**Hand-over after the customer visit: folding thermal camera drone**

The customer is a consumer brand that sells outdoor and home-inspection gear and has it made under contract. They want a folding four-rotor drone with a thermal and a daylight camera in a three-axis gimbal. Their users look for heat leaks in roofs, lost animals and hot solar panels. They carry it in a bag, and few are trained pilots.

- Volume: 15,000 a year.
- Folded, with propellers on: within 230 x 185 x 150 mm, the pocket of their bag.
- Flying mass: aim for 750 g. It must stay under 900 g, the European C1 class limit.
- Hover: 21 minutes (0.35 h) on one battery, at 95 W and 11.1 V nominal. Their chargers are for 11.1 V packs.
- Full thrust: at least twice the weight, for wind.
- Camera: from straight down to 15° above level, and held level while the aircraft rolls 30° either way. It must clear flat ground by 5 mm wherever the gimbal points.
- Unfolding: by hand, no tools, no loose parts. Nothing may fold by itself under full power.
- Battery: changed by hand. One button on the outside switches everything on and off, and the charge shows without a phone.
- Memory card (microSD) and USB-C reachable with the battery in.
- Landings on grass and gravel, at worst twice the weight on one foot. Dry weather, 0 to 40 °C.

The maker is a contract manufacturer of small electronic goods. It has its own moulding, pressing, machining, board assembly, painting and final assembly, and regular suppliers for castings, forgings, sintered and turned parts, springs, rubber, extrusions, sheet work, motors, optics and cells.

**Design reasoning**

## What sets the size

Hover time sets the propellers, and the bag sets how they fold. I design for 8 N in hover (2 N a rotor) and 20 N at full power (5 N a rotor).

- Hover: 0.03 N m at 4,900 rpm is 15.4 W a shaft, 62 W for four. With motor losses and electronics I allow 95 W.
- Energy: 3.5 Ah x 11.1 V = 38.9 Wh. With 85% used, 33 Wh / 95 W = 0.35 h.
- Landing: twice the weight of an 860 g aircraft on one foot is 17 N. On a 121.5 mm arm that is about 2 N m at the hinge, against 0.6 N m from full thrust.

## Layout

| Choice | Taken | Alternative | Why it loses |
|---|---|---|---|
| Propellers | 225 mm, two folding blades | 150 mm, fixed | Induced power rises by 225/150: the shafts take about 92 W instead of 62 W, and the flight drops to about 16 minutes |
| Arm heights | Front pair 38.5 mm above the rear pair | All level | Folded arms cross in plan, so they can't lie at one height |
| Battery | Slides in at the tail | Under the belly | Covers the downward sensor and the heat sinks, and doesn't balance the camera |
| Gimbal drive | Direct motors | Geared servos | 0.5° of tooth play moves the picture 0.4 m at 50 m |
| Arm hold | Cam and spring | Friction hinge | Holds, but doesn't bring the arm to its stop |

The battery, about 250 g and 34 mm behind the middle, balances most of the gimbal, about 120 g and 90 mm ahead: 8.5 against 10.8 kg mm. The rotors stand 272 mm apart in front, 292 mm behind and 246 mm lengthwise. The front discs pass over the nose. The rear ones leave 67 mm between them for a tail 50 mm wide.

## Folding past each other

Each arm turns 113° about a vertical pin. The rear arms must fold first: a folded front leg stands about 16 mm from the rear hinge, inside the rear arm's sweep. The front arms then pass 1.3 mm over the rear hubs.

The pin is 3.96 mm in a reamed 4 mm sleeve, 14.6 mm long. Its play lets a rear motor rise or droop about 0.33 mm, so about 0.9 mm of that gap remains. The landing moment puts 2.0 N m / 14.6 mm = 140 N on each end of the sleeve. It gets there through the floor of the spring's barrel, 2.2 mm thick.

A spring of 1.2 mm wire gives 16.6 N/mm x 3 mm = 50 N. It presses a sliding cam on lobes under the pin's head. At the stops the flank falls 1.5 mm in 30°, which gives 50 N x 2.86 mm/rad = 0.14 N m before friction. The motor's peak reaction is 0.072 N m. Pin, steel foot and screw carry the spring's force back to the arm, so the plastic shells don't creep under it.

## Rotors and power

| Item | Needs | Has |
|---|---|---|
| Motor, 1,000 rpm/V | 0.072 N m / 0.00955 N m/A = 7.5 A | 8 A limit on its driver |
| Battery contacts | 33 A | 3 blades x 15 A a pole |
| Cells, 15 C | 33 A | 52 A |

Each motor turns its propeller directly. The blades swing on steel rivets between a hub plate and a bar, and spinning pulls them straight. The drive board sits in the front belly against a finned sink over eight vent slots.

## Holding the picture still

| Axis | Range, hard stop | Worst need | Motor, continuous | Carried by |
|---|---|---|---|---|
| Pitch | -90° to +20°, 5° beyond | 120 g, 3 mm off axis: 3.5 mN m | 7 mN m | Motor on one side, 6 x 10 x 3 bearing on the other |
| Roll | ±35°, ±40° | 120 g, 5 mm off: 5.9 mN m | 15 mN m | Motor's two bearings, under 30 N mm of overhang |
| Yaw | ±25°, ±30° | 120 g, 10 mm off, leaning 30°: 5.9 mN m | 15 mN m | Motor's two bearings |

I take the whole gimbal's mass on every axis, which errs on the safe side. The drag of the leads has to be measured. The gimbal hangs on four hollow silicone balls, about 4 N/mm together. With 0.12 kg that is about 29 Hz, well under the 82 Hz of the hovering rotors.

## Materials and processes at 15,000 a year

| Pieces | Material | Process | What it asks of the shape |
|---|---|---|---|
| Shells, belly cover, deck, rear legs | PC-ABS | Injection moulding | 1.2 to 1.4 mm main walls before lightening, draft, rounded inside corners; a battery opening widest at the seam, so it needs no slide |
| Arms, arm covers, front legs, hubs, bars, blades | PA6-GF30 | Injection moulding | Arms open below, with a screwed cover; hinge bore reamed |
| Battery case, cap, latch cover, button | PC V0 | Injection moulding | Flat weld faces |
| Latch | Acetal | Injection moulding | Cored from behind |
| Visor, lenses, light guide | PC | Injection moulding | Gates off visible faces |
| Hinge pins, cams, feet | 42CrMo4 | Metal injection moulding, hardened | Pins ground afterwards |
| Yaw arm, yoke, camera housing, lid, caps | Aluminium A380 | Die casting, painted | 1° to 3° of draft on most faces; bearing and motor seats reamed |
| Damper plate | Aluminium 5052 | Stamping | One thickness |
| Heat sinks | Aluminium 6063 | Extrusion, sawn | One constant section |
| Idler shaft | Stainless 303 | Turning | Hollow for the camera's leads |
| Blade rivets | Stainless 304 | Cold heading | Tenon for riveting |
| Springs | Spring steel, stainless 304 | Coiling | Closed ends |
| Dampers, grommets | Silicone | Rubber moulding | Dampers must strip off a core |
| Pads, strips, gloss plate | Foam, silicone, PC film | Die cutting | Flat |
| Boards | FR4 | Etched and reflowed | Holes for the screws |

Motors, cameras, radio, satellite receiver, flow sensor, cells, connectors, bearings and screws are bought.

## Wires through things that turn

Three motor wires run inside each arm, under the spring's barrel and round the pin on the side that slackens in folding. Rear arms also carry a lamp pair, front arms an antenna lead to the leg. The yaw and roll motors have 5 mm bores, which pass the leads of everything beyond them. The camera's 1 mm coaxial bundle enters the head through the hollow idler shaft and twists there as the camera tilts.

## Assembly and service

1. Build the arms with motors, covers and legs, then the camera and gimbal, the propellers and the battery.
2. Hang the gimbal in the lower shell. Fit the deck with its boards, then the visor.
3. Set feet, arms, springs, cams and pins. The M2 screws load the springs. Close the top shell with eight screws from below.
4. Fit the drive and flight boards from below, solder and plug the wires, and close the belly with four screws.
5. Screw on the propellers and slide in the battery.

A propeller or a leg comes off with two screws, though a front leg stays tied to its antenna lead until that is unplugged in the belly. Both belly boards are reached through the belly cover. The battery is welded and replaced whole.

## Check against the brief

| Target | Verdict |
|---|---|
| Folded 230 x 185 x 150 mm | Met: 206 x 166 x 136 mm, blades laid back along the arms |
| 750 g | Missed on the present estimate, about 860 g. The 110 g too much is about half of what shells, deck and gimbal castings weigh together, so thinner walls can't save it all; the buyer must say before release whether 815 g will do |
| Under 900 g | Met on that estimate, with little margin; to be weighed |
| 21 minutes at 95 W, 11.1 V | Voltage met; the buyer has still to say which plug their chargers have, since the pack's eight blades may need an adapter lead. Time has no margin at 8 N; at 860 g about 102 W and 19 minutes, so missed. Before release, shells, deck and gimbal castings must lose at least 45 g and whatever the catches add, at some cost in stiffness, since 8 N / 9.81 m/s² = 815 g. The 45 g alone are a fifth of some 210 g, so 1.4 mm walls come down to 1.1 mm or less; whether the moulds still fill must be checked. To be tested at the new weight |
| Thrust twice the weight | 20 N / 8.4 N = 2.4; to be tested |
| Camera angles | Roll met: ±35° against ±30°. Pitch, -90° to +20°, is enough only while the aircraft is level fore and aft: leaning back it can't look straight down, and leaning forward more than 5° it can't reach 15° up. Before release, the lean in wind must be worked out and the pitch stops moved out by as much |
| 5 mm over the ground | Met: about 19 mm at any tilt with roll level, about 10 mm with roll on its stop |
| No folding under power | Met by calculation: 0.14 against 0.072 N m |
| Unfolding by hand | Met, in a fixed order: front arms first |
| Battery by hand, one button, charge shown | Met: latch with 2 mm travel, button and four lights on the battery's face |
| Card and USB-C | Met: notches in the belly's sides, 13 mm wide against 12.35 mm for the largest USB-C plug and 11 mm for the card |
| Landing on one foot | To be tested on grass and gravel with the lightened shells, above all the 2.2 mm barrel floor |
| 0 to 40 °C | To be tested, drive board first |
| 15,000 a year | Processes suit it; not costed |

Not acceptable: a sideways knock of about 2 N at a motor folds its arm, which spares the hinge but can happen in a bush, or when a foot lands drifting, and can drop the aircraft on someone or swing turning blades into a hand. Before release, each arm needs a captive catch that holds it open until it is freed by hand, and the hinge must be tested for the knocks that it then takes. Where the catch fits, clear of the wires and the folding arms, and what knock it must bear have still to be worked out. The model doesn't have these catches yet, its pitch stops are not yet moved out, and its shells, deck and gimbal castings are not yet lightened.

Accepted weak spot: vents and windows leave the belly open to rain.

design.py (build123d, millimetres) builds the pieces and their assembly, and ends with product, the parts list, where each made piece names the folder of its shop programs. Its other words: bodies: what moves as one, the first standing still; joins: how the copies of a body hold; joints: a tree, each at 0 in the pose drawn; stops: copies that meet at the end of a range; followers: pushed along until they touch; springs: their two ends; cables: drawn only; order: each copy with the way it comes from, and how far; show: about six seconds of the product at work; yearly: how many are made in a year; spec: the ratings, loads, sizes and flows of such a product; drives: what moves each axis; tools: tool points with their payload; balances: it walks, flies, swims or balances. Part 1 of 4:

FILE: design.py
"""Folding quadcopter with a thermal and daylight camera in a three-axis gimbal. The nose points to -y."""
import math
from bisect import bisect
from functools import cache

from build123d import *


# ---- mouldings in general
WALL = 1.4
DRAFT = 1
PIN_DRAFT = 0.6
SHUT_OFF = 3  # the least lean of the faces on which a mould's halves shut
CORNER_R, ROOT_R = WALL / 2, WALL / 4  # inside corners between walls, and at the roots of ribs
SLIP = 0.15  # play of a pin in a moulded hole
BOSS_D, PILOT_D, CLEAR_D = 4.4, 1.8, 2.4  # for 2.2 thread-forming screws
TOWER_D, TOWER_BORE, TOWER_SEAT = 7, 4.7, 1.3  # hollow towers that sink the screw heads

# ---- arms: heights count from the underside of the motor pod
SWEEP, FOLD = 32, 113  # an open arm stands so far off square, and folds through so much
FRONT = dict(hinge=(39.5, -63.5), z=98.5, length=113.5, root=11.5, way=-1)
REAR = dict(hinge=(43, 58), z=60, length=121.5, root=14, way=1)
ARM_W, ARM_H, ARM_WALL, ARM_EDGE, ARM_END = 12, 18.6, 1.3, 2.2, 18
POD_D, POD_H, POD_DECK = 27, 11, 1.8
POD_SCREW_Y, POD_BOSS_Z = 8.8, 2.4
COVER_SCREWS, COVER_BOSS_Z = (0.32, 0.66), 10.5  # shares of the arm's length
LEG_FLANGE, LENS_H = 1.6, 3.2
FRONT_LEG = dict(top=(13.8, 10.8), foot=(9.4, 7), out=2.8, bore=64)  # out: beyond the motor's axis
REAR_LEG = dict(top=(8.8, 8), foot=(6, 5.6), out=0, bore=36)
LEG_RIB, LEG_SCREW_SEAT, HEAD_ROOM = (18.6, 1.8, 4.6), 0.3, 4.5
LAMP_D, LAMP_T, LAMP_X = 23, 0.8, 9.2
ANTENNA = (4.8, 0.6, 54)

# ---- hinges
SEAT_Z, KNUCKLE_Z, KNUCKLE_TOP, KNUCKLE_D = 0.8, 1.6, 15.2, 14.6
WIRE_WAY_Z, NECK_D, BARREL_D, BARREL_FLOOR_Z = 4.1, 6.4, 10.5, 6.3  # the barrel's floor takes the arm's whole bending moment to the sleeve
WIRE_WAY_END, WIRE_LAYERS = 4.2, (2.2, 3.4)  # the window under that floor ends short of the stops, and the wires lie in it two by two
WIRE_LANES = [(12, 1), (-2.4, 4.5), (-7.6, -7.3)], [(12, 2.1), (-3.2, 5.9), (-8.4, -6.4)]  # each from the channel round the neck into the body
SLEEVE_D, SLEEVE_TOP = 6.2, 16.2  # the arm bears on its pin from the neck to the top of this sleeve, which stands inside the spring
SHOULDER_TOP, SHOULDER_LIP, SHOULDER_UNDER, SHOULDER_EDGE = 21.3, 15.8, -5.6, 1.6
PIN_D, PIN_PLAY, PIN_Z, PIN_FLATS, PIN_ROOT, PIN_HEAD = 4, 0.04, -2.2, 3.2, 4.4, 1.4  # pin, foot and screw carry the spring's force, steel on steel, so the shells don't creep
FOOT, FOOT_R, FOOT_Z, FOOT_SPIGOT, FOOT_WALL = (6.2, 7.6), 1.5, -2.8, 4.4, 1.2  # the foot keys the pin to the lower shell
CRUSH_RIB, CRUSH = 1.2, 0.12  # diameter of the ribs round the pin's head, and their interference
PIN_SCREW, PIN_SCREW_HEAD, PIN_TAP_DEPTH = (2, 6), (6, 0.8), 5
CAM_D, CAM_BORE, CAM_BASE, LOBE_D = 10.2, 6.3, 1.3, 9.8
LUG, LUG_PLAY = (4.65, 5.85, 2.4, 4.4), 0.1  # the cam's two keys: inner and outer radius, width, length under it
# A lobe falls from its crest at 17 degrees, then at 35. With cams, keys, sleeve and foot greased, the spring's 50 N snap an arm home from mid travel,
# press it on its stop with 0.1 N m and hold it there with 0.2 N m, nearly three times its motor's peak reaction.
LOBE_CREST, LOBE_TOP, LOBE_FLANK = 2, (19, 0.4), (30, 1.5)  # degrees that each spans, and its fall
HINGE_WIRE, HINGE_COIL, HINGE_PRELOAD = 1.2, 9.1, 3
FRONT_STOPS, REAR_STOPS = [(6, 14, 5.5), (13, 20, 3.4)], [(4.5, 10, 6), (9.5, 15, 3.2)]  # open, folded: from and to along the arm, and thickness
STOP_HEAD = 13.6  # the top shell's stops meet an arm above this height, the lower shell's below the next
STOP_FOOT = 3.8  # an arm folds under 2 N at its motor; forced against a stop, its hinge yields from about 30 N
CAM_SEAT_Z, LOBE_H = SHOULDER_TOP - WALL, LOBE_TOP[1] + LOBE_FLANK[1]
CAM_LIFT = 2 * LOBE_TOP[1] + (FOLD / 2 - 2 * (LOBE_CREST + LOBE_TOP[0])) * LOBE_FLANK[1] / LOBE_FLANK[0]
FOLLOWER_Z = CAM_SEAT_Z - PIN_HEAD - 2 * LOBE_H + CAM_LIFT - CAM_BASE
HINGE_SPRING = dict(wire=HINGE_WIRE, outer=HINGE_COIL, active_coils=2.5, fitted_length=round(FOLLOWER_Z - BARREL_FLOOR_Z, 2), free_length=round(FOLLOWER_Z - BARREL_FLOOR_Z + HINGE_PRELOAD, 1))

# ---- body
PLAN = [(0, -116), (13, -115.4), (23.5, -113.4), (30, -109), (32.9, -100), (33.3, -85), (33.4, -60), (33.4, -25), (33.4, 5), (32.6, 32), (29.6, 60), (24.8, 87)]
CROWN = [(-126, 97, 3), (-113, 107, 3), (-100, 115, 3), (-84, 122, 3), (-66, 126.5, 3), (-45, 129, 3), (-22, 130, 4), (8, 130, 7), (38, 128.5, 9), (64, 124.5, 9.5), (98, 116, 9)]  # y, height, fall at x = 30
EDGE_W, EDGE_H = 2.4, 3  # the bevel round the crown
UPPER_DRAFT, LOWER_DRAFT, BELLY_DRAFT = 1.5, 3, 8
FRONT_SEAM, REAR_SEAM, NOSE_SEAM = FRONT["z"] + SEAT_Z, REAR["z"] + SHOULDER_LIP, 91.5
SEAM = [(-150, NOSE_SEAM), (-104, NOSE_SEAM), (-86, FRONT_SEAM), (-33, FRONT_SEAM), (36, REAR_SEAM), (120, REAR_SEAM)]
FLOOR_TOP = REAR["z"] + SEAT_Z
FLOOR = FLOOR_TOP - WALL
NOSE_FLOOR, BULKHEAD_Y, BELLY_Z, BELLY_END = 78, -49, 41, 71
PANEL, PANEL_DEPTH, PANEL_R = [(8.8, -72.5), (25.5, -124)], 1.6, 2.5  # the sunken nose panel: half widths of its floor
FACET, BROW_R = [(86.5, 12, -116.4), (110, 24.5, -112.2)], 5  # its run down the nose: z, half width, y
SCOOP = [(-24, 20.4, 4.8), (-8, 18.6, 4), (8, 17, 2.6), (24, 15.6, 0.8), (40, 14.6, -1.4)]  # y, inner edge, depth
FRONT_SHOULDER = [(-84.5, 0), (46.6, -73.6, 3), (46.2, -54.6, 2.5), (39.2, -48.5, 5), (-30, 0)]
REAR_SHOULDER = [(40, 0), (48, 46.5, 5), (51.2, 56, 8), (48.6, 67.4, 3), (75.5, 0)]
SHOULDER_BLEND = (44.5, 72.5, 1.4)  # from y, to y, width
VISOR = [(-24, 82.4), (24, 82.4), (26.6, NOSE_SEAM), (24, NOSE_SEAM), (14.5, 86), (-14.5, 86), (-24, NOSE_SEAM), (-26.6, NOSE_SEAM)]
VISOR_GATE = (6, -114.8)  # the middle of its front edge
SHELL_SCREWS = [(25, -85, NOSE_FLOOR, 108), (24.5, -32, FLOOR, 110), (31, 65.2, FLOOR, 70.8), (31.8, 51.3, FLOOR, 70.8)]  # x, y, the tower's foot and top; two keep each rear shoulder's halves from twisting apart
REAR_SPARS, REAR_SPAR_Z, REAR_SPAR_RISE = (56, 60.2), 53.4, (21, 27)  # under the floor, from hinge to hinge: their y, their lower edge, and the x between which it rises into the belly's ears
GROMMET, GROMMET_SLIT, WIRE_PITCH = (8.4, 3.6), (5.8, 1.1), 1.25
FRONT_GROMMET, REAR_GROMMET, LOOM_SLOT, LOOM_AT = (24.3, -43), (26.2, 44.9), (3.4, 11.5), (26.2, 14)
BELLY_SCREWS, SPAR_T, LEDGE_RIB = [(13, -43.2), (14, 65)], 1.35, (21, -71)
VENTS, VENT = [-30 + 4.5 * i for i in range(8)], (26, 1.8)
PORT_Y, PORT_W, PORT_SILL = 34.2, 13, (50.3, 51.4)  # notches in the belly's rim for the USB plug at +x and the memory card at -x; warm air leaves by them too
BELLY_SEAM = (45, 0.25)  # the line across the belly's rear face: its height and step

# ---- deck and boards
TUNNEL_W, TUNNEL_Y, DECK_Z, DECK_WALL = 42.5, (-21.4, 56), 113.2, 1.3
SHELF_W, SHELF_Y, SHELF_GUSSET = 38, -64, 12
GUIDE_PLAY, GUIDE_RUN, RAIL_X = 0.2, 12, 14
DECK_SCREWS = [(26, -12), (26, 24)]
BOARD_Z, BOARD_T = 51, 1.2
DRIVE = dict(size=(44, 54), y=-11.5, holes=(37, 47))
FLIGHT = dict(size=(42, 42), y=38.5, holes=(35, 35), tabs=(56.4, 15.8))
GIMBAL_BOARD = dict(size=(36, 34), y=-45, holes=(29, 27), z=116.4)
GNSS = dict(size=(27, 39), y=14, holes=32.5, z=119.4)
SINK, SINK_BASE, SINK_FINS, PAD_T, PAD_R = (29, 36, 6.5), 1.5, 8, 0.5, 1
RADIO, RADIO_AT, RADIO_CAN, RADIO_CAN_Y = (24, 24, 3), (0, 30.5), (22, 19), 32.5  # its two antenna sockets stand in front of the can
RADIO_SINK = 21  # a shorter length of the same finned profile, whose fins stand in a window of the belly
FLOW, FLOW_AT = (14, 11, 4.5), (0, 50)
# where leads land, in each board's own coordinates: x, y and for a row of wire holes its pitch; the two belly boards are wired from below
DRIVE_ENDS = dict(motor=(18.8, 12, 5.4), lamp=(18.6, 2.9, 2.2), battery=(0, -23.3, 6.4), data=(7.9, -25, 2), flight=(1.8, 21.6))
FLIGHT_ENDS = dict(drive=(16.8, -6.5), gimbal=(-16.8, 6.5), receiver=(16.8, 8))
GIMBAL_ENDS = dict(yaw=(-5.2, -12), roll=(5.2, -12), pitch=(-13, 0), camera=(13, 0), flight=(0, 13.6))
CAMERA_ENDS = dict(loom=(11.5, 0), thermal=(-9.5, 0), daylight=(1, -5))
BMS_ENDS = dict(pack=(0, -18, 6.6), data=(0, -14, 2), plus=(12.5, 17.5), minus=(-13.5, -10.8), taps=(-4, 18.5, 6))
LAMP_ENDS = (-4.6, 0, 5)
SOCKET_W, SOCKET_H, BLADES, BLADE_PITCH, CONTACT_Z = 26, 11, 8, 2.5, 67.5

# ---- battery
PACK_W, PACK_FLOOR, PACK_EAVE, PACK_PEAK = 41.8, FLOOR_TOP + 0.2, 109.6, 114.6
PACK_CROWN = PACK_PEAK - 2  # the peak is rounded off
PACK_NOSE, PACK_JOINT, PACK_FACE, PACK_CHIN = -20.8, 78, 88.8, 56.4
PACK_WALL, CAP_PLATE, CAP_SKIRT, PACK_PLAY = 1.2, 1.6, 2.25, 0.3
PACK_R, PACK_ROOM_R = 1.5, 3.3  # the lower corners of the outside, and of the outline from which the inside is set off
CELL, CELL_Y, FOAM, FOAM_T, END_PAD, END_PAD_Z = (11, 76, 42), 32, (56, 30), 3, (30, 20, 7), 87
STRIP, STRIP_X = (70, 8), 12  # the cells stand on two foam strips, and the leads lie side by side between them
CELL_Z = PACK_FLOOR + PACK_WALL + (PACK_JOINT - CELL_Y) * math.tan(math.radians(PIN_DRAFT)) + FOAM_T
GRIP_W, GRIP_Z, GRIP_H = 18, 100.8, 8.4
LIP_W, LIP_T, LIP_PROUD = 14, 1, 0.2  # the latch's finger lip stands its whole travel above the sill
GAUGE_Z, GAUGE_PITCH, GAUGE_D = 94, 5.3, 2.4
BUTTON_Z, BUTTON_D, BUTTON_SUNK, BUTTON_PLAY, SWITCH_TRAVEL = 76, 11.2, 0.4, 0.3, 0.25
BMS, BMS_Y, BMS_Z, BMS_T, BMS_SCREW = (36, 43), 79.6, 85.5, 1, (14.4, 81)
LATCH_TRAVEL, HOOK_W, HOOK_Y, HOOK_TOP, WING_Z = 2, 8, 84.2, 114.4, (100, 103)
LATCH_Y, LATCH_PLAY = 81, 0.15  # the face of the cover that guides the latch
LATCH_SPRING_X, SWITCH_W, SWITCH_BODY, SWITCH_H = 13.4, 6, 3.5, 4.3
LATCH_SPRING = dict(wire=0.35, outer=3.8, active_coils=8, free_length=13, fitted_length=10)

# ---- rotors: heights count from the motor's mounting face
MOTOR_D, BELL_Z, BELL_SEAM, BELL_TOP, HUB_Z = 27, 4.2, 13, 17.3, 18.7
STATOR_D, STATOR_H, STATOR_Z, SHAFT_D, MOTOR_PCD = 22, 6, 6, 3, 16
HUB_T, BLADE_GAP, BAR_T, BAR_W, PIVOT_R, HUB_SCREW_Y = 1.8, 3.6, 2.1, 8.8, 9.5, 6.5
BAR_RING = (7, 0.3)  # the round recess about the shaft's end
RIVET_D, RIVET_TENON, RIVET_HEAD, RIVET_UPSET = 3, 2, (4.6, 1), (2.8, 0.7)
EYE_D, EYE_H = 9.2, 3.4
BLADE_SWING = (-96, 105.5)  # a blade swings back against the hub, and forward against a screw head
BLADE = [  # from the pivot: station, leading and trailing edge, their heights, thickness in the middle and at the edges
    (2, 3.6, -3.6, 0, 0, 2.8, 2.4), (7, 4.2, -4.4, 0.3, -0.5, 2.4, 1.7), (12, 7.5, -8, 1.2, -2.6, 2.1, 1), (17, 9.6, -12.6, 1.9, -5.4, 2, 0.8),
    (27, 9.9, -13.4, 2.4, -5.4, 1.9, 0.7), (47, 8.7, -12.5, 2.4, -3.8, 1.6, 0.7), (72, 6.5, -9.7, 2.2, -1.4, 1.3, 0.7), (92, 4.2, -6, 2, 0.2, 1.1, 0.7), (100, 3.1, -3.9, 1.9, 0.9, 1, 0.7), (103, 1.7, -1.9, 1.7, 1.2, 0.9, 0.7)]
ROTORS = {  # arm, side, turn seen from above, angle of the hub, angles of its two blades off straight
    "front left": (FRONT, 1, -1, 48, (21, 22)), "front right": (FRONT, -1, 1, 136, (-25, -23)),
    "rear left": (REAR, 1, 1, -17, (-44, 38)), "rear right": (REAR, -1, -1, 79, (-51, -19))}

# ---- gimbal: sizes count from the middle of the pitch axis
HEAD_AT = (0, -100, 40.5)
HEAD_W, HEAD_H, HEAD_R, HEAD_WALL, HEAD_EDGE = 44, 29.6, 5, 1.4, 2.6
HEAD_FACE, HEAD_JOINT, HEAD_BACK, HEAD_PAD = -17, 13.5, 17, 22.4
THERMAL_X, THERMAL_D, DAY_X, DAY_D, DAY_GLASS = -6.2, 19.6, 12.6, 9, 13
CAST_DRAFT, CORE_DRAFT = 1.5, 3  # die castings, outside and inside
HEAD_SCREW, LID_TAP, EAR_TAP, CAMERA_BOARD, CAMERA_T = (17.3, 9.8), 4.5, 3.5, (39, 24.4), 1
HEAD_RIM, LID_RIM, LID_RELIEF, LID_LIP = 1.1, 2.3, 0.25, 0.5  # the lid's rim stands clear of the housing, so that its screws clamp the gyro's board; a lip laps the seam
GLOSS, SOFT_R = (34, 25, 0.3), 3
CUP_D, CUP_BORE, FORK, CUP_FLOOR, CUP_DEPTH, CAP_T = 21, 17.6, 29, 2, 3, 1
YOKE_H, YOKE_T, YOKE_BEND, YOKE_BACK, GROOVE = 13, 4, 10, 28.6, 1.5
MOUNT_Y, EAR_Z, EAR_D, EAR_T, EAR_X, CORE_L, BARREL_PLAY = -10.7, 10.6, 3.6, 1.2, 11.7, 22, 0.1  # both cameras are screwed to the housing by two ears
DRIVE_D, DRIVE_BORE, DRIVE_PCD, PITCH_L, ROLL_L = 20.6, 5, 13, FORK - HEAD_PAD, 10  # the bore passes the flat leads' tails
DRIVE_HOLES, PITCH_HOLES, CAMERA_HOLES, KEY_WAY = (30, 150, 270), (60, 180, 300), (0, 120, 240), 2  # angles of the motors' screws, and the holes that pass the key across the camera
SPIGOT_D, SPIGOT_L, FORK_GAP = 7, 0.8, 0.9  # a spigot on each motor face lies in a reamed hole; the gap lets the camera slide onto its own
IDLER_SHAFT, IDLER_BORE, IDLER_BEARING, IDLER_FLANGE = 6, 4.8, (10, 3), (11.2, 0.6)  # flanged bearing MF106
BOND, BUSH = 0.03, (5.1, 6.9, 1.1, 9.5, 0.5)  # play of the spigots and for retaining compound; a cable bush's bore, outside, length, flange and its thickness
YAW_Y, YAW_SEAT, YAW_ARM_W, CHANNEL_W = 10, 35, 13, 5.2
ROLL_SEAT = YOKE_BACK + ROLL_L
YAW_RANGE, ROLL_RANGE, PITCH_RANGE, OVERRUN = 25, 35, (-90, 20), 5  # each axis meets a hard stop so far beyond its range
YAW_POST, ROLL_FINGER, PITCH_STOP_R, PITCH_GROOVE = (12.5, 3.6, 3.2), (11.2, 2.2, 41.5), 7, (2.2, 4.2)  # radius and section; inner face, thickness and end; the screw's radius, its groove
DAMPER_AT, PLATE_RIM, PLATE_T, YAW_HOLE = (14.5, 15), 6, 1.21, 25
DAMPER_NECK, DAMPER_BALL, DAMPER_WALL, DAMPER_COLLAR = 7.2, 10, 0.6, 8.8  # hollow balls of 30 Shore A: 4 N/mm together, so the gimbal hangs at 29 Hz, a third of the hovering rotors' speed
PLATE_Z = HEAD_AT[2] + YAW_SEAT + ROLL_L
YAW_AT = (0, HEAD_AT[1] + YAW_Y)

SIDES = (1, -1)
ALONG_X = Plane.YZ  # sketch x, y are y, z
ALONG_Y = Plane((0, 0, 0), (-1, 0, 0), (0, 1, 0))  # sketch x, y are -x, z
CUT = Mode.SUBTRACT
ANYWHERE = (-math.inf, math.inf)


# ======================================================================== drafted bodies
def tan(degrees):
    return math.tan(math.radians(degrees))


def polar(r, degrees, about=(0, 0)):
    return about[0] + r * math.cos(math.radians(degrees)), about[1] + r * math.sin(math.radians(degrees))


def rect(x0, x1, y0, y1):
    return [(x0, y0), (x1, y0), (x1, y1), (x0, y1)]


def centred(w, h, x=0, y=0):
    return rect(x - w / 2, x + w / 2, y - h / 2, y + h / 2)


def pairs(points):
    """Each point and its mirror image across the centre plane."""
    return [(side * p[0], *p[1:]) for p in points for side in SIDES]


def corners(w, h, y=0):
    return [p[:2] for p in centred(w, h, 0, y)]


def both(*shapes):
    return [s for shape in shapes for s in (shape, shape.mirror(Plane.YZ))]


def outline(points, z=0, inset=0, r=0):
    """A closed wire through corners (x, y, own radius), anticlockwise, moved in by inset."""
    flat, marks = [Vector(p[0], p[1], z) for p in points], []
    for i, p in enumerate(flat):
        a, b = (p - flat[i - 1]).normalized(), (flat[(i + 1) % len(flat)] - p).normalized()
        turn = math.atan2(a.cross(b).Z, a.dot(b))
        inward = Vector(-a.Y - b.Y, a.X + b.X).normalized()
        p = p + inward * (inset / math.cos(turn / 2))
        radius = points[i][2] if len(points[i]) > 2 else r
        if radius:
            radius = max(radius - math.copysign(1, turn) * inset, 0.25)
            run = radius * abs(math.tan(turn / 2))
            marks.append((p - a * run, p + inward * math.copysign(radius / math.cos(turn / 2) - radius, turn), p + b * run))
        else:
            marks.append((p,))
    edges = []
    for mark, following in zip(marks, marks[1:] + marks[:1]):
        edges += [Edge.make_three_point_arc(*mark)] if len(mark) > 1 else []
        edges.append(Edge.make_line(mark[-1], following[0]))
    return Wire(edges)


def stack(points, levels, r=0, at=Plane.XY):
    """The outline lofted straight through levels (z, inset)."""
    return Solid.make_loft([at * outline(points, z, inset, r) for z, inset in levels], ruled=True)


def drafted(points, z0, z1, r=0, draft=DRAFT, inset=0, at=Plane.XY):
    """The outline at z0, narrowing toward z1."""
    return stack(points, [(z0, inset), (z1, inset + abs(z1 - z0) * tan(draft))], r, at)


def prism(points, z0, z1, r=0, inset=0, at=Plane.XY):
    return Solid.extrude(at * Face(outline(points, z0, inset, r)), at.z_dir * (z1 - z0))


def block(x0, x1, y0, y1, z0, z1):
    return Solid.make_box(x1 - x0, y1 - y0, z1 - z0, Plane((x0, y0, z0)))


def peg(x, y, z0, z1, d, draft=PIN_DRAFT, at=Plane.XY):
    """A round boss or hole of diameter d at z0, narrowing toward z1."""
    high = abs(z1 - z0)
    base = Plane(at.from_local_coords((x, y, z0)), at.x_dir, at.z_dir * math.copysign(1, z1 - z0))
    return Solid.make_cone(d / 2, d / 2 - high * tan(draft), high, base) if draft else Solid.make_cylinder(d / 2, high, base)


def turned(profile):
    """The profile (r, z) revolved about z."""
    return Solid.revolve(Face(Wire.make_polygon([(r, 0, z) for r, z in profile])), 360, Axis.Z)


def pilot(x, y, z0, z1, at=Plane.XY):
    """The hole for a thread-forming screw that enters at z0, with its lead-in."""
    way = math.copysign(1, z1 - z0)
    return [peg(x, y, z0, z1, PILOT_D, PIN_DRAFT, at), peg(x, y, z0, z0 + way * 0.3, PILOT_D + 0.5, 45, at)]


def tower(x, y, z0, z1):
    return peg(x, y, z1, z0, TOWER_D, -PIN_DRAFT)


def tower_bore(x, y, z0, z1):
    """Room for the screw's head and the driver from below, and the hole for its shank."""
    return [peg(x, y, z1 - TOWER_SEAT, z0 - 1, TOWER_BORE, -PIN_DRAFT), peg(x, y, z1 - TOWER_SEAT - 0.5, z1 + 2, CLEAR_D, 0)]


def near(value, reach=0.1):
    return value - reach, value + reach


def inside_corners(builder, select=Select.ALL, x=ANYWHERE, y=ANYWHERE, z=ANYWHERE):
    """The sharp inside corners whose middles lie within the spans; x counts to both sides."""
    within = lambda p: all(low <= v <= high for v, (low, high) in zip((abs(p.X), p.Y, p.Z), (x, y, z)))
    sides = {edge: [] for edge in builder.edges(select) if within(edge @ 0.5)}
    for face in builder.faces():
        for edge in face.edges():
            if edge in sides:
                sides[edge].append((face.normal_at(edge @ 0.5), edge % 0.5))
    sharp = lambda a, b: a[0].get_angle(b[0]) > 50 and a[0].cross(b[0]).dot(a[1]) < 0
    return [edge for edge, met in sides.items() if len(met) == 2 and sharp(*met)]


def between(rows, x):
    """The row at x, on smooth curves through the rows that never overshoot them."""
    x = min(max(x, rows[0][0]), rows[-1][0])
    k = min(bisect([row[0] for row in rows], x), len(rows) - 1) - 1
    rate = lambda i, c: (rows[i + 1][c] - rows[i][c]) / (rows[i + 1][0] - rows[i][0])

    def slope(i, c):
        p, q = rate(max(i - 1, 0), c), rate(min(i, len(rows) - 2), c)
        return 2 * p * q / (p + q) if p * q > 0 else 0

    h = rows[k + 1][0] - rows[k][0]
    t = (x - rows[k][0]) / h
    return [(1 + 2 * t) * (1 - t) ** 2 * rows[k][c] + t * (1 - t) ** 2 * h * slope(k, c) + t * t * (3 - 2 * t) * rows[k + 1][c] + t * t * (t - 1) * h * slope(k + 1, c) for c in range(1, len(rows[0]))]


def spline(points):
    return Edge.make_spline([Vector(*p) for p in points], parameters=list(range(len(points))))


def closed(*runs):
    """A wire of runs of points: two give a line, more a curve; gaps between runs are closed by lines."""
    edges = []
    for run, following in zip(runs, runs[1:] + runs[:1]):
        edges += [spline(run)] if len(run) > 2 else [Edge.make_line(*run)] if len(run) == 2 else []
        if (Vector(*run[-1]) - Vector(*following[0])).length > 1e-6:
            edges.append(Edge.make_line(run[-1], following[0]))
    return Wire(edges)


# ======================================================================== the body's skin; t is the depth under it
def seam_z(y):
    k = bisect([p[0] for p in SEAM], y) - 1
    (y0, z0), (y1, z1) = SEAM[k], SEAM[k + 1]
    return z0 + (z1 - z0) * (y - y0) / (y1 - y0)


def eased_seam_z(y):
    return sum(seam_z(y + step) for step in range(-12, 13, 3)) / 9


def crown_z(x, y, t=0):
    height, fall = between(CROWN, y)
    along, across = between(CROWN, y + 0.5)[0] - between(CROWN, y - 0.5)[0], 2 * fall * x / 900
    return height - fall * x * x / 900 - t * math.sqrt(1 + along ** 2 + across ** 2)


@cache
def under_crown(t):
    surface = Face.make_surface_from_array_of_points([[Vector(x, y, crown_z(x, y, t)) for x in range(-40, 41, 10)] for y in range(-124, 97, 10)], tol=0.02, max_deg=3)
    return Solid.extrude(surface, (0, 0, -85))


@cache
def hull_points():
    """Points round the plan, each with its way inward: from one tail corner round the nose to the other, then across the tail."""
    curve = Edge.make_spline([Vector(-x, y) for x, y in PLAN[:0:-1]] + [Vector(x, y) for x, y in PLAN])
    tail_x, tail_y = PLAN[-1]
    round_nose = []
    for i in range(-24, 25):
        share = 0.5 + 0.5 * (0.45 * i / 24 + 0.55 * (i / 24) ** 3)
        p, way = curve.position_at(share), curve.tangent_at(share)
        near_tail = max(0, (p.Y - 30) / (tail_y - 30)) ** 2
        round_nose.append((p.X, p.Y, -way.Y, way.X * (1 - near_tail) - near_tail))
    return round_nose, [(tail_x * f, tail_y, round_nose[-1][2] * f, -1) for f in (1, 0.5, 0, -0.5, -1)]


def hull(*levels):
    """The plan lofted straight through levels, each a function of a plan point that gives its inset and height."""
    def place(level, x, y, in_x, in_y):
        inset, z = level(x, y, in_x, in_y)
        return x + in_x * inset, y + in_y * inset, z

    return Solid.make_loft([closed(*[[place(level, *p) for p in run] for run in hull_points()]) for level in levels], ruled=True)


def wall_at(z, t, draft):
    """A level on the side wall, which is widest at the seam; draft is positive above it."""
    return lambda x, y, *_: (t + (z - eased_seam_z(y)) * tan(draft), z)


def upper_hull(t):
    def bevel(share, flat=None):
        def level(x, y, in_x, in_y):
            inset = (crown_z(x, y) - EDGE_H - eased_seam_z(y)) * tan(UPPER_DRAFT)
            top = crown_z(x + in_x * (inset + EDGE_W), y + in_y * (inset + EDGE_W))
            return t + inset + share * EDGE_W + (0.3 if flat else 0), flat or top - 0.45 * t + (share - 1) * EDGE_H
        return level

    return hull(wall_at(66, t, UPPER_DRAFT), bevel(0), bevel(2.6), bevel(2.6, 145))


def half_width(y):
    return between([(b, a) for a, b in PLAN[5:]], y)[0]


def scoop(t):
    """The hollow beside the spine that deepens forward and ends at a step."""
    sections = []
    for y, inner, depth in SCOOP:
        edge = half_width(y) - 0.8 - EDGE_W - 0.45 * t
        floor = [(x, crown_z(x, y, t) - depth) for x in (inner + 0.36 * depth - 0.7 * t, (inner + edge) / 2, edge)]
        runs = floor, [(edge + 2.5 * EDGE_W, floor[2][1] - 2.5 * EDGE_H)], [(edge + 2.5 * EDGE_W, 140)], [(floor[0][0] - 0.36 * (140 - floor[0][1]), 140)]
        sections.append(closed(*[[(x, y - t * (y == SCOOP[0][0]) - 0.15 * (z - 122), z) for x, z in run] for run in runs]))
    return Solid.make_loft(sections)


def nose_panel(t):
    (rear_x, rear_y), (front_x, front_y) = PANEL

    def ring(grow, rise=None, z=None):
        a, b, end = rear_x + 0.75 * grow, front_x + 1.05 * grow, rear_y + grow
        corner = outline([(-a, end, PANEL_R + grow), (-b, front_y), (b, front_y), (a, end, PANEL_R + grow)])
        runs = [[tuple(edge @ (i / 6))[:2] for i in range(7)] for edge in corner.order_edges()]
        return closed(*[[(x, y, z or crown_z(x, y, t) - PANEL_DEPTH + rise) for x, y in run] for run in runs])

    bevelled = Solid.make_loft([ring(0.45 * t - 1.1, z=80), ring(0.45 * t - 1, -1), ring(0.45 * t + 2.8, 2.8), ring(0.45 * t + 2.9, z=145)], ruled=True)
    return bevelled.cut(under_crown(t + PANEL_DEPTH))


def nose_facet(t):
    sections = []
    for z, half, y in FACET:
        floor = [(x, y + t + 0.0045 * x * x, z) for x in (-half - 0.4 * t, 0, half + 0.4 * t)]
        sections.append(closed(floor, [(floor[2][0] + 9, floor[2][1] - 9, z)], [(floor[0][0] - 9, floor[0][1] - 9, z)]))
    return Solid.make_loft(sections, ruled=True)


def shoulder_plan(rows, inner_x):
    """A shoulder's outline; its first and last rows give the y at which it runs into the body."""
    def run_in(y, corner):
        return inner_x, y + (corner[1] - y) * (inner_x - 28) / (corner[0] - 28), 0

    return [run_in(rows[0][0], rows[1]), *rows[1:-1], run_in(rows[-1][0], rows[-2])]


def shoulder_cap(arm, rows, inner_x, z0, t):
    top = arm["z"] + SHOULDER_TOP
    lean = lambda z: t + (z - seam_z(arm["hinge"][1])) * tan(DRAFT)
    bevel = top - SHOULDER_EDGE - 0.4 * t
    return stack(shoulder_plan(rows, inner_x), [(z0, lean(z0)), (bevel, lean(bevel)), (top - t, lean(bevel) + SHOULDER_EDGE - 0.6 * t)])


def shoulder_blend():
    """The bead between a rear shoulder's top and the body's side."""
    top, (first, last, size) = REAR["z"] + SHOULDER_TOP, SHOULDER_BLEND
    sections = []
    for k in range(5):
        y = first + (last - first) * k / 4
        x = half_width(y) - 0.2
        sections.append(Wire.make_polygon([(a, y + (2 - k) * (z - top) / 4, z) for a, z in ((x - 0.5, top - 0.3), (x + size + 0.3, top - 0.3), (x - 0.5, top + size + 0.5))]))
    return Solid.make_loft(sections)


@cache
def upper_skin(t):
    with BuildPart() as skin:
        add(upper_hull(t))
        add(under_crown(t), mode=Mode.INTERSECT)
        add(both(scoop(t)), mode=CUT)
        add(nose_panel(t), mode=CUT)
        add(nose_facet(t), mode=CUT)
        brow = (0, FACET[1][2] + t, crown_z(0, FACET[1][2], t) - PANEL_DEPTH)
        fillet(skin.edges().sort_by_distance(brow)[0], BROW_R - t)
        add(both(shoulder_cap(FRONT, FRONT_SHOULDER, 29 - 2 * t, 90, t), shoulder_cap(REAR, REAR_SHOULDER, 22 - 2 * t, 70, t)))
        if not t:
            add(both(shoulder_blend()))
    return skin.part


@cache
def lower_skin(t):
    under_nose = hull(lambda *_: (t * 0.4 + 3.6, NOSE_FLOOR + t), lambda *_: (t * 0.4 - 2, NOSE_FLOOR + t + 5.6), lambda *_: (-2, 112))
    if t == WALL:
        under_nose = under_nose.fillet(WALL, under_nose.edges().group_by(Axis.Z)[0].sort_by(SortBy.LENGTH)[-1:])
    with BuildPart() as skin:
        add(hull(wall_at(FLOOR + t, t, -LOWER_DRAFT), wall_at(106, t, -LOWER_DRAFT)))
        add(drafted(rect(-60, 60, BULKHEAD_Y - 3 + t, 110), FLOOR + 57, FLOOR - 2, draft=LOWER_DRAFT).fuse(under_nose), mode=Mode.INTERSECT)
        add(both(drafted(shoulder_plan(REAR_SHOULDER, 20 - 2 * t), REAR_SEAM + 4, FLOOR + t, inset=t + 0.6)))
    return skin.part


def below_seam():
    return prism([(SEAM[0][0], 0), (SEAM[-1][0], 0), *SEAM[::-1]], -90, 90, at=ALONG_X)


def through_nose(points, inset=0, r=0):
    return prism(points, -140, -98, r, inset, ALONG_Y)


def chin():
    """The top shell comes down between the visor's two ends."""
    tip, kink = VISOR[3], VISOR[4]
    beyond = (2 * tip[0] - kink[0], 2 * tip[1] - kink[1])
    return through_nose([(-kink[0], kink[1]), kink, beyond, (-beyond[0], beyond[1])])


def visor_notch():
    foot, tip = VISOR[1], VISOR[2]
    beyond = (2 * tip[0] - foot[0], 2 * tip[1] - foot[1])
    return through_nose([(-foot[0], foot[1], 2.5), (*foot, 2.5), beyond, (-beyond[0], beyond[1])])


def gate_relief():
    """A pocket in the sill under the visor takes what is left of the visor's gate."""
    return drafted(centred(4.6, 2, VISOR_GATE[0], VISOR_GATE[1] + 0.9), VISOR[0][1] + 0.1, VISOR[0][1] - 0.6)


def pack_section(floor=PACK_FLOOR, r=PACK_R):
    return [(-PACK_W / 2, floor, r), (PACK_W / 2, floor, r), (PACK_W / 2, PACK_EAVE, 4), (0, PACK_PEAK, 70), (-PACK_W / 2, PACK_EAVE, 4)]


def opening_section(upper):
    """The tail's opening for the battery; it is widest at the seam."""
    half = PACK_W / 2 + PACK_PLAY
    eave, peak = PACK_EAVE + PACK_PLAY, PACK_PEAK + PACK_PLAY
    return [(-half - 0.5, 60), (half + 0.5, 60), (half, eave, 4.3), (0, peak, 70), (-half, eave, 4.3)] if upper else [(-half, FLOOR_TOP), (half, FLOOR_TOP), (half + 0.5, 92), (-half - 0.5, 92)]


def pack_opening(upper):
    return prism(opening_section(upper), 80, 100, at=ALONG_Y)


def arm_half_width(z):
    return ARM_W / 2 - z * tan(DRAFT)


def stop_levels(arm, z0, z1):
    """Heights and insets of a stop's face. It meets the arm next to the plate that it stands on, and leans away from there, since the mould's halves shut at its edge."""
    if arm is FRONT:
        return [(z0, STOP_HEAD * tan(DRAFT) - (STOP_HEAD - z0) * tan(SHUT_OFF)), *[(z, z * tan(DRAFT)) for z in (STOP_HEAD, z1)]]
    return [(z, KNUCKLE_Z * tan(DRAFT) - max(z - STOP_FOOT, 0) * tan(SHUT_OFF)) for z in (z0, STOP_FOOT, z1)]


def swing(arm, z0, z1, start=0):
    """The room that an arm sweeps from start outward; its two sides are the stops."""
    opened, folded = arm["way"] * SWEEP, arm["way"] * (SWEEP - FOLD)
    first, last = sorted((opened, folded))
    side = lambda angle, s, way: polar(ARM_W / 2, angle + 90 * way, polar(s, angle, arm["hinge"]))
    points = [side(first, start, -1), side(first, 32, -1), polar(45, (first + last) / 2, arm["hinge"]), side(last, 32, 1), side(last, start, 1)]
    return stack(points, stop_levels(arm, z0, z1), at=Plane.XY.offset(arm["z"]))


def arm_place(arm, fold):
    """The arm at +x, folded by so many degrees."""
    return Location((*arm["hinge"], arm["z"]), (0, 0, arm["way"] * (SWEEP - fold)))


def front_pockets():
    over_arm = stack(rect(FRONT["root"] - 1.6, 26, -14, ARM_W / 2), [*stop_levels(FRONT, -8, ARM_H - ARM_EDGE), (ARM_H + 0.3, (ARM_H - ARM_EDGE) * tan(DRAFT) + (ARM_EDGE + 0.3) * tan(SHUT_OFF))])
    return both(swing(FRONT, -8, SHOULDER_LIP), over_arm.moved(arm_place(FRONT, FOLD)))


def stop_blocks(arm, z0, z1, face=ARM_W / 2 - 1, draft=DRAFT):
    """The solid blocks behind an arm's two stops."""
    blocks = []
    for (start, end, thick), fold, way in zip(FRONT_STOPS if arm is FRONT else REAR_STOPS, (0, FOLD), (arm["way"], -arm["way"])):
        stop = drafted(rect(start, end, *sorted((way * face, way * (ARM_W / 2 + thick)))), z0, z1, draft=draft)
        blocks.append(stop.cut(peg(0, 0, z0, z1, KNUCKLE_D + 0.9, -draft)).moved(arm_place(arm, fold)))
    return blocks


def rear_pockets():
    return both(swing(REAR, SEAT_Z, SHOULDER_TOP + 4))


def pin_place(arm, side):
    """The lobes under the pin's head meet the cam's at half travel."""
    angle = arm["way"] * (SWEEP - FOLD / 2)
    return Location((side * arm["hinge"][0], arm["hinge"][1], arm["z"]), (0, 0, angle if side > 0 else 180 - angle))


def pin_places():
    return [pin_place(arm, side) for arm in (FRONT, REAR) for side in SIDES]


def foot_shape(z0, z1, grow=0):
    """The hinge foot's outline, which narrows downward."""
    return drafted(centred(*FOOT), z0, z1, FOOT_R, PIN_DRAFT, (KNUCKLE_Z - z0) * tan(PIN_DRAFT) - grow)


def make_top_shell():
    pilots = []
    with BuildPart() as shell:
        add(upper_skin(0))
        add(upper_skin(WALL), mode=CUT)
        add(both(*[stop.intersect(upper_skin(WALL / 2))[0] for stop in stop_blocks(FRONT, CAM_SEAT_Z + 0.3, STOP_FOOT + 0.3)]))
        add(below_seam().cut(chin()), mode=CUT)
        add([*front_pockets(), pack_opening(True)], mode=CUT)
        socket = turned([(0, SHOULDER_LIP), (CAM_D / 2 + 0.55, SHOULDER_LIP), (CAM_D / 2 + 0.17, SHOULDER_LIP + 2), (CAM_D / 2 + 0.15, CAM_SEAT_Z), (0, CAM_SEAT_Z)])
        ribs = [peg(*polar((CAM_D + CRUSH_RIB - CRUSH) / 2, angle), CAM_SEAT_Z + 0.3, SHOULDER_LIP + 2.1, CRUSH_RIB) for angle in (30, 150, 270)]
        for place in pin_places():  # round sockets with a lead-in take the pins' heads, and three crush ribs take up their play
            add(peg(0, 0, CAM_SEAT_Z + 0.3, SHOULDER_LIP + 1, CAM_D + 2.6, DRAFT).moved(place))
            add(socket.moved(place), mode=CUT)
            add([rib.moved(place) for rib in ribs])
        for x, y, _, top in pairs(SHELL_SCREWS):
            ceiling = REAR["z"] + CAM_SEAT_Z if y > 0 else crown_z(x, y, WALL)
            add(peg(x, y, top, ceiling + (0.5 if y > 0 else 2), BOSS_D, -PIN_DRAFT).intersect(under_crown(WALL / 2)))
            if y < 0:  # a web ties the boss to the side wall and the crown
                web = drafted(centred(16, SPAR_T + 0.3, x + math.copysign(3.8, x), y), 131, top + 1.2, CORNER_R, PIN_DRAFT)
                add(web.intersect(upper_skin(WALL / 2)))
            pilots += pilot(x, y, top, min(ceiling - 0.3, top + 9.2))
        fillet(inside_corners(shell, y=near(PLAN[-1][1] - WALL, 1)), CORNER_R)  # the tail
        fillet(inside_corners(shell, y=(SCOOP[0][0] - 3, SCOOP[-1][0])), CORNER_R)
        for x, y, _, top in SHELL_SCREWS:
            fillet(inside_corners(shell, x=(0, max(half_width(y), x + BOSS_D)), y=near(y, BOSS_D / 2 + 0.3)), ROOT_R)
        add(pilots, mode=CUT)
    return shell.part


def under_floor_bosses():
    boards = [p for board in (DRIVE, FLIGHT) for p in corners(*board["holes"], board["y"])]
    return boards + pairs(BELLY_SCREWS)


def damper_places():
    return corners(2 * DAMPER_AT[0], 2 * DAMPER_AT[1], YAW_AT[1])


def grommet_places():
    return [Location((x, y), angle) for at, angle in ((FRONT_GROMMET, 0), (REAR_GROMMET, 90)) for x, y in pairs([at])]


def pack_taper(y):
    """How far the battery's sides have drawn in at y."""
    return (PACK_JOINT - y) * tan(PIN_DRAFT)


def make_grommet():  # an arm's wires are threaded through it before they are soldered
    with BuildPart() as grommet:
        for z0, z1, grow in ((-0.6, 0, 0.8), (0, WALL, 0), (WALL, WALL + 0.9, 1.2)):
            with BuildSketch(Plane.XY.offset(z0)):
                SlotOverall(GROMMET[0] + grow, GROMMET[1] + grow)
                SlotOverall(*GROMMET_SLIT, mode=CUT)
            extrude(amount=z1 - z0)
    return grommet.part


def under_folded_arm():
    x, y = FRONT["hinge"]
    return block(x - 5.3, x + 20, y + 6, y + 34, FRONT["z"] - 0.3, FRONT_SEAM + 1).cut(peg(x, y, FRONT["z"] - 1, FRONT_SEAM + 2, 2 * FRONT["root"] - 0.2, DRAFT))


def front_ledge():
    """The plate that a front arm stands on, and the skirt that stiffens it."""
    skirt = [(FRONT_SHOULDER[0][0] + 10, 0), (FRONT_SHOULDER[1][0] - 0.2, FRONT_SHOULDER[1][1] + 7.5, 3), *FRONT_SHOULDER[2:]]
    under, low = FRONT_SEAM - WALL, FRONT["z"] + SHOULDER_UNDER
    ledge = block(0, 60, -100, 0, under, FRONT_SEAM).fuse(drafted(shoulder_plan(skirt, 26), under + 0.3, low, inset=0.2))
    ledge = ledge.fillet(CORNER_R, ledge.faces().filter_by(Axis.Z).sort_by(Axis.Z)[1].inner_wires()[0].edges())
    hollow = drafted(shoulder_plan(skirt, 26), low, FRONT["z"] - 0.3 - WALL, inset=WALL + 0.2)
    hollow = hollow.fillet(CORNER_R, hollow.edges().group_by(Axis.Z)[-1])
    return ledge.intersect(drafted(shoulder_plan(FRONT_SHOULDER, 26), FRONT_SEAM, low))[0].cut(hollow, under_folded_arm())


def rear_spar(y):
    """It hangs under the floor and ends in the bosses of the two rear hinges' feet."""
    (deep, shallow), end, under = REAR_SPAR_RISE, REAR["hinge"][0] - 2, REAR["z"] + FOOT_Z - FOOT_WALL
    half = [(deep, REAR_SPAR_Z, 8), (shallow, under, 8), (end, under), (end, FLOOR_TOP)]
    side_view = prism(half + [(-p[0], *p[1:]) for p in half[::-1]], y - SPAR_T, y + SPAR_T, at=ALONG_Y)
    return drafted(centred(2 * end + 2, SPAR_T, 0, y), FLOOR + 0.3, REAR_SPAR_Z - 1, draft=PIN_DRAFT).intersect(side_view)[0]

def make_lower_shell():
    boss_end = BOARD_Z + BOARD_T
    with BuildPart() as shell:
        add(lower_skin(0))
        add(both(front_ledge()))
        add(lower_skin(WALL), mode=CUT)
        add(both(*[stop.intersect(lower_skin(WALL / 2))[0] for stop in stop_blocks(REAR, SEAT_Z - 0.3, SHOULDER_LIP + 1)]))
        add(below_seam(), mode=Mode.INTERSECT)
        inside_shoulder = drafted(shoulder_plan(FRONT_SHOULDER, 26), FRONT["z"] - 1, FRONT["z"] + 6, inset=WALL + 0.2)
        add(both(*[stop.intersect(inside_shoulder)[0] for stop in stop_blocks(FRONT, -0.5, STOP_FOOT, arm_half_width(-0.5), PIN_DRAFT)]))
        rail = lambda top: [(RAIL_X - 2.3, top - 1.5), (RAIL_X + 2.3, top - 1.5), (RAIL_X + 0.6, top), (RAIL_X - 0.6, top)]
        add(both(Solid.make_loft([ALONG_Y * outline(rail(PACK_FLOOR + pack_taper(y) - 0.1), y) for y in (PACK_NOSE + 1, PACK_JOINT - 20)], ruled=True)))  # the battery rides up these to its socket
        add([*rear_pockets(), pack_opening(False), visor_notch(), gate_relief()], mode=CUT)
        hinge_x, hinge_y = FRONT["hinge"]
        ribs = [centred(2 * hinge_x, SPAR_T, 0, hinge_y), *[centred(hinge_x - LEDGE_RIB[0], SPAR_T, side * (hinge_x + LEDGE_RIB[0]) / 2, LEDGE_RIB[1]) for side in SIDES]]
        add([drafted(rib, NOSE_FLOOR + 1, FRONT_SEAM, ROOT_R + 0.2, PIN_DRAFT).intersect(lower_skin(WALL / 2))[0] for rib in ribs])  # a spar and two ribs back the front ledges
        under = FOOT_Z - FOOT_WALL
        add(both(drafted(rect(hinge_x - 7.2, hinge_x + 5.9, hinge_y - 5.4, hinge_y + 5.4), FRONT_SEAM - 0.3, FRONT["z"] + under)))  # the front feet's bosses reach from wall to skirt
        add([foot_shape(SEAT_Z - 0.3, under, FOOT_WALL).moved(pin_place(REAR, side)) for side in SIDES])
        add([rear_spar(y) for y in REAR_SPARS])
        pocket = [foot_shape(SEAT_Z, FOOT_Z, 0.02), stack(centred(*FOOT), [(SEAT_Z, -0.35), (SEAT_Z - 0.5, 0.1)], FOOT_R), peg(0, 0, FOOT_Z, under, FOOT_SPIGOT + SLIP, 0)]
        add([hollow.moved(place) for place in pin_places() for hollow in pocket], mode=CUT)
        for x, y, foot, top in pairs(SHELL_SCREWS):  # a rim on each tower centres the top shell's boss
            add(tower(x, y, foot + 0.5, top + 0.8))
            add([*tower_bore(x, y, foot, top), peg(x, y, top + 0.8, top, BOSS_D + 0.4, 8)], mode=CUT)
        add([peg(x, y, boss_end, FLOOR + 0.3, BOSS_D, -DRAFT) for x, y in under_floor_bosses() + pairs(DECK_SCREWS)])
        add([hole for x, y in under_floor_bosses() for hole in pilot(x, y, boss_end, FLOOR)], mode=CUT)
        add([hole for x, y in pairs(DECK_SCREWS) for hole in pilot(x, y, FLOOR_TOP, boss_end + 1.2)], mode=CUT)
        with BuildSketch(Plane.XY.offset(FLOOR)):  # wire ways into the belly
            with Locations(*grommet_places()):
                SlotOverall(*GROMMET)
            with Locations(*pairs([LOOM_AT])):
                RectangleRounded(*LOOM_SLOT, 1)
            with Locations((0, TUNNEL_Y[0] - 14)):
                RectangleRounded(18, 9, 1.5)
        extrude(amount=WALL, mode=CUT)
        with BuildSketch(Plane.XY.offset(NOSE_FLOOR)):  # the yaw motor and its dampers
            with Locations(YAW_AT):
                Circle(YAW_HOLE / 2)
            with Locations(*damper_places()):
                Circle(DAMPER_NECK / 2)
        extrude(amount=WALL, mode=CUT)
        add(prism(yaw_slot(), NOSE_FLOOR, NOSE_FLOOR + WALL, inset=-1.2).translate((*YAW_AT, 0)), mode=CUT)  # room for the yaw stop's post
        for y in (hinge_y, LEDGE_RIB[1]):
            fillet(inside_corners(shell, x=(0, half_width(y) - WALL), y=near(y, 1)), CORNER_R)
        fillet(inside_corners(shell, y=(BULKHEAD_Y - 2, REAR_SHOULDER[1][1] + 2), z=(FLOOR_TOP - 0.1, NOSE_FLOOR + 4)), CORNER_R)  # floor, bulkhead and side walls
        fillet(inside_corners(shell, x=(0, PLAN[-1][0]), y=(REAR_SHOULDER[-1][0], PLAN[-1][1])), CORNER_R)  # the tail
        fillet(inside_corners(shell, y=(FRONT_SHOULDER[0][0], FRONT_SHOULDER[1][1]), z=near(FRONT_SEAM - WALL)), CORNER_R)  # under the ledges
        for x, y, foot, _ in [SHELL_SCREWS[0], *SHELL_SCREWS[2:]]:
            fillet(inside_corners(shell, x=near(x, TOWER_D / 2 + 0.6), y=near(y, TOWER_D / 2 + 0.6), z=near(foot + WALL)), CORNER_R)
        fillet(inside_corners(shell, z=near(FLOOR)), ROOT_R)
    return shell.part


@cache
def belly_skin(t):
    def level(z, more=0):
        return lambda x, y, *_: (t + more + (eased_seam_z(y) - FLOOR) * tan(LOWER_DRAFT) + (FLOOR - z) * tan(BELLY_DRAFT), z)

    top, edge = FLOOR + t, BELLY_Z + 1.6 + 0.4 * t
    with BuildPart() as skin:
        add(hull(level(top), level(edge), level(BELLY_Z + t, 1.6 - 0.6 * t)))
        add(stack(rect(-60, 60, BULKHEAD_Y, BELLY_END), [(top + 1, t), (edge, t + 0.6), (BELLY_Z - 2, 4.2 + 1.4 * t)]), mode=Mode.INTERSECT)
        ear = [(REAR_SHOULDER[0][0], 0), *REAR_SHOULDER[1:-1], (BELLY_END - 0.6, 0)]
        add(both(stack(shoulder_plan(ear, 20 - 2 * t), [(top, t + 0.9), (REAR["z"] + SHOULDER_UNDER + t, t + 1.1)])))
    return skin.part


def port_notches():
    return [drafted(centred(10, PORT_W, side * 30, PORT_Y), sill, FLOOR + 1, draft=-3) for side, sill in zip(SIDES, PORT_SILL)]


def make_belly_cover():
    with BuildPart() as cover:
        add(belly_skin(0))
        add(belly_skin(WALL - 0.2), mode=CUT)
        for y in (BULKHEAD_Y + 2, BELLY_END - 2):
            fillet(inside_corners(cover, y=near(y, 1), z=(BELLY_Z, BOARD_Z + 2)), CORNER_R)
        for x, y in pairs(BELLY_SCREWS):
            add([tower(x, y, BELLY_Z + 0.9, BOARD_Z + BOARD_T), peg(x, y, BELLY_Z + 1, BELLY_Z + 2, TOWER_D + 2, 45)])
            add(tower_bore(x, y, BELLY_Z, BOARD_Z + BOARD_T), mode=CUT)
        with BuildSketch(Plane.XY.offset(BELLY_Z)):
            with Locations(*[(0, y) for y in VENTS]):  # under the drive board's heat sink
                SlotOverall(*VENT)
            with Locations((0, RADIO_CAN_Y)):
                RectangleRounded(SINK[0] + 1.2, RADIO_SINK + 1.2, 0.8)
            with Locations(FLOW_AT):  # the flow sensor looks down
                Circle(4.5)
        extrude(amount=WALL, mode=CUT)
        add([*port_notches(), drafted(rect(-60, 60, BELLY_END - 0.5 - BELLY_SEAM[1], BELLY_END + 5), BELLY_SEAM[0], BELLY_Z, draft=-2)], mode=CUT)
        add([peg(x, y, REAR["z"] + SHOULDER_UNDER, FLOOR, PIN_SCREW_HEAD[0] + 0.8, 0) for x, y in pairs([REAR["hinge"]])], mode=CUT)  # the rear hinges' screws
        fillet(inside_corners(cover, z=near(REAR["z"] + SHOULDER_UNDER + WALL - 0.2)), CORNER_R - 0.1)
    return cover.part


def nose_band(t):
    """The nose's wall at the visor's height, t under the skin."""
    return hull(wall_at(78, t, -LOWER_DRAFT), wall_at(96, t, -LOWER_DRAFT))


def make_visor():
    rounded = [(*p, 2.5 if p[1] < 83 else 0.6) for p in VISOR]
    with BuildPart() as visor:
        add(drafted(rounded, -104, -119, inset=0.05, draft=0.5, at=ALONG_Y))
        add(nose_band(-0.2), mode=Mode.INTERSECT)
        add(nose_band(WALL), mode=CUT)
    return visor.part


def tunnel(t):
    """Its open end leans forward, since the mould's halves shut there."""
    front, back = TUNNEL_Y
    grow = DECK_WALL - t
    plan = rect(-TUNNEL_W / 2 - grow, TUNNEL_W / 2 + grow, front - grow, back + 5)
    hood = drafted([(x, y, 1 + grow if y < 0 else 0) for x, y in plan], DECK_Z + grow, FLOOR_TOP - t, draft=-PIN_DRAFT)
    hood = hood.fillet(CORNER_R + grow, hood.edges().group_by(Axis.Z)[-1].sort_by(Axis.Y)[:-1])
    return hood.intersect(stack(rect(-60, 60, -60, back), [(z, (z - FLOOR_TOP) * tan(SHUT_OFF)) for z in (FLOOR - 1, DECK_Z + 5)]))[0]


def under_shelf():
    """All under the shelf is formed from below; the mould's halves shut on its sides."""
    return drafted(rect(-SHELF_W / 2, SHELF_W / 2, SHELF_Y - 1, TUNNEL_Y[0] + 2), DECK_Z, FLOOR, draft=-SHUT_OFF)


def deck_windows():
    """Arches in the tunnel's sides, and the notch for the socket."""
    arches = [prism([(y0, FLOOR), (y1, FLOOR), (y1 - 3, DECK_Z - 12, 5), (y0 + 3, DECK_Z - 12, 5)], -35, 35, at=ALONG_X) for y0, y1 in ((-6, 18), (30, 50))]
    notch = prism([(-SOCKET_W / 2 - 0.3, FLOOR), (SOCKET_W / 2 + 0.3, FLOOR), (SOCKET_W / 2 + 0.1, FLOOR_TOP + SOCKET_H + 0.1), (-SOCKET_W / 2 - 0.1, FLOOR_TOP + SOCKET_H + 0.1)], -30, -15, at=ALONG_Y)
    return [*arches, notch]


def gnss_holes():
    return [(0, GNSS["y"] + side * GNSS["holes"] / 2) for side in SIDES]


def make_deck():
    roof = DECK_Z + DECK_WALL
    shelf_holes = corners(*GIMBAL_BOARD["holes"], GIMBAL_BOARD["y"])
    with BuildPart() as deck:
        add(tunnel(0))
        add(drafted(rect(-SHELF_W / 2, SHELF_W / 2, SHELF_Y, TUNNEL_Y[0] + 4), DECK_Z, roof, r=3))
        front, lean = TUNNEL_Y[0] - DECK_WALL, (DECK_Z - FLOOR_TOP) * tan(PIN_DRAFT) + 0.03  # under the shelf, the wall tapers on both sides
        facing = prism([(front - lean, FLOOR_TOP), (front + 0.5, FLOOR_TOP), (front + 0.5, DECK_Z + 0.3), (front - 2 * lean, DECK_Z + 0.3)], -SHELF_W, SHELF_W, at=ALONG_X)
        add(facing.intersect(under_shelf()))
        gusset = drafted(rect(SHELF_W / 2 - 1.5, SHELF_W / 2, SHELF_Y + 3.5, front + 0.4), DECK_Z, DECK_Z - SHELF_GUSSET - 1, draft=PIN_DRAFT)
        add(both(gusset.cut(prism([(SHELF_Y, DECK_Z - 1.5), (SHELF_Y, FLOOR), (front + 2, FLOOR), (front + 2, DECK_Z - SHELF_GUSSET)], 0, SHELF_W, at=ALONG_X))))
        fillet(inside_corners(deck, x=(0, SHELF_W / 2 - 1), z=(DECK_Z - SHELF_GUSSET + 2, roof - 1)), CORNER_R)
        add(both(*[drafted(rect(x - 5, x + 3, y - 3.5, y + 3.5), FLOOR_TOP, FLOOR_TOP + WALL, r=1.5) for x, y in DECK_SCREWS]))
        fillet(inside_corners(deck, Select.NEW), CORNER_R)
        add([tunnel(DECK_WALL), *deck_windows()], mode=CUT)
        end, lead = TUNNEL_Y[0] - 0.9, PACK_NOSE + GUIDE_RUN  # ramps on both sides and on the roof centre the battery's nose before its contacts meet
        side, top = PACK_W / 2 - pack_taper(lead - 5) + GUIDE_PLAY - 0.1, PACK_CROWN - pack_taper(lead - 5) + GUIDE_PLAY
        in_wall = TUNNEL_W / 2 + 0.9
        add(both(drafted([(side, end + 4), (in_wall, end + 1.5), (in_wall, lead + 1.4), (side, lead - 5)], DECK_Z + 0.3, FLOOR_TOP + 20, draft=PIN_DRAFT)))
        add(prism([(end, top), (lead - 5, top), (lead, DECK_Z + 0.3), (end, DECK_Z + 0.3)], -0.6, 0.6, at=ALONG_X))
        add([peg(x, y, FLOOR, FLOOR_TOP + 3, CLEAR_D, 0) for x, y in pairs(DECK_SCREWS)], mode=CUT)
        for x, y in shelf_holes:
            add([peg(x, y, roof - 0.3, GIMBAL_BOARD["z"], BOSS_D + 0.2, DRAFT), peg(x, y, DECK_Z + 0.3, GIMBAL_BOARD["z"] - 7, BOSS_D + 0.1, DRAFT)])
            fillet(inside_corners(deck, Select.NEW, z=near(roof)), ROOT_R)
            add(pilot(x, y, GIMBAL_BOARD["z"], GIMBAL_BOARD["z"] - 6), mode=CUT)
        for x, y in gnss_holes():
            add(peg(x, y, GNSS["z"], roof - 0.3, BOSS_D, -DRAFT))
            fillet(inside_corners(deck, Select.NEW), ROOT_R)
            add(pilot(x, y, GNSS["z"], DECK_Z - 0.5), mode=CUT)
    return deck.part


# ======================================================================== arms, hinges and legs: origin on the hinge or motor axis
def arm_skin(arm, t):
    """The box section, stepped down at the knuckle and at the pod, t under its skin."""
    length, root = arm["length"], arm["root"]
    box = drafted(rect(KNUCKLE_D / 2 - 0.4 - t if t else 0, length, -ARM_W / 2, ARM_W / 2), -t, ARM_H - t, inset=t - t * tan(DRAFT))
    box = box.fillet(ARM_EDGE - t, box.edges().filter_by(Axis.X).group_by(Axis.Z)[-1])
    pod_step, end = length - POD_D / 2 - 0.4, length - ARM_END
    side = [(-5, -5), (length + 5, -5), (length + 5, POD_H - 0.5), (pod_step + 1, POD_H - 0.5), (end + 1.6, POD_H + 1.2, 2), (end - 0.4, ARM_H + 2), (root + 0.4, ARM_H + 2), (root, KNUCKLE_TOP), (-5, KNUCKLE_TOP)]
    return box.intersect(prism(side, -10, 10, inset=t, at=Plane.XZ))[0]


def knuckle_relief(arm):
    """Under the knuckle, where the shoulder's plate lies, and the window through which the wires leave it."""
    under = drafted(rect(-12, arm["root"] + 0.2, -12, 12), KNUCKLE_Z, -3, draft=-SHUT_OFF)
    window = drafted(rect(-10, WIRE_WAY_END, -10, 10), WIRE_WAY_Z, -3, draft=-SHUT_OFF - 2)
    return [under, window]


def motor_screw_places():
    return [polar(MOTOR_PCD / 2, angle) for angle in (0, 120, 240)]
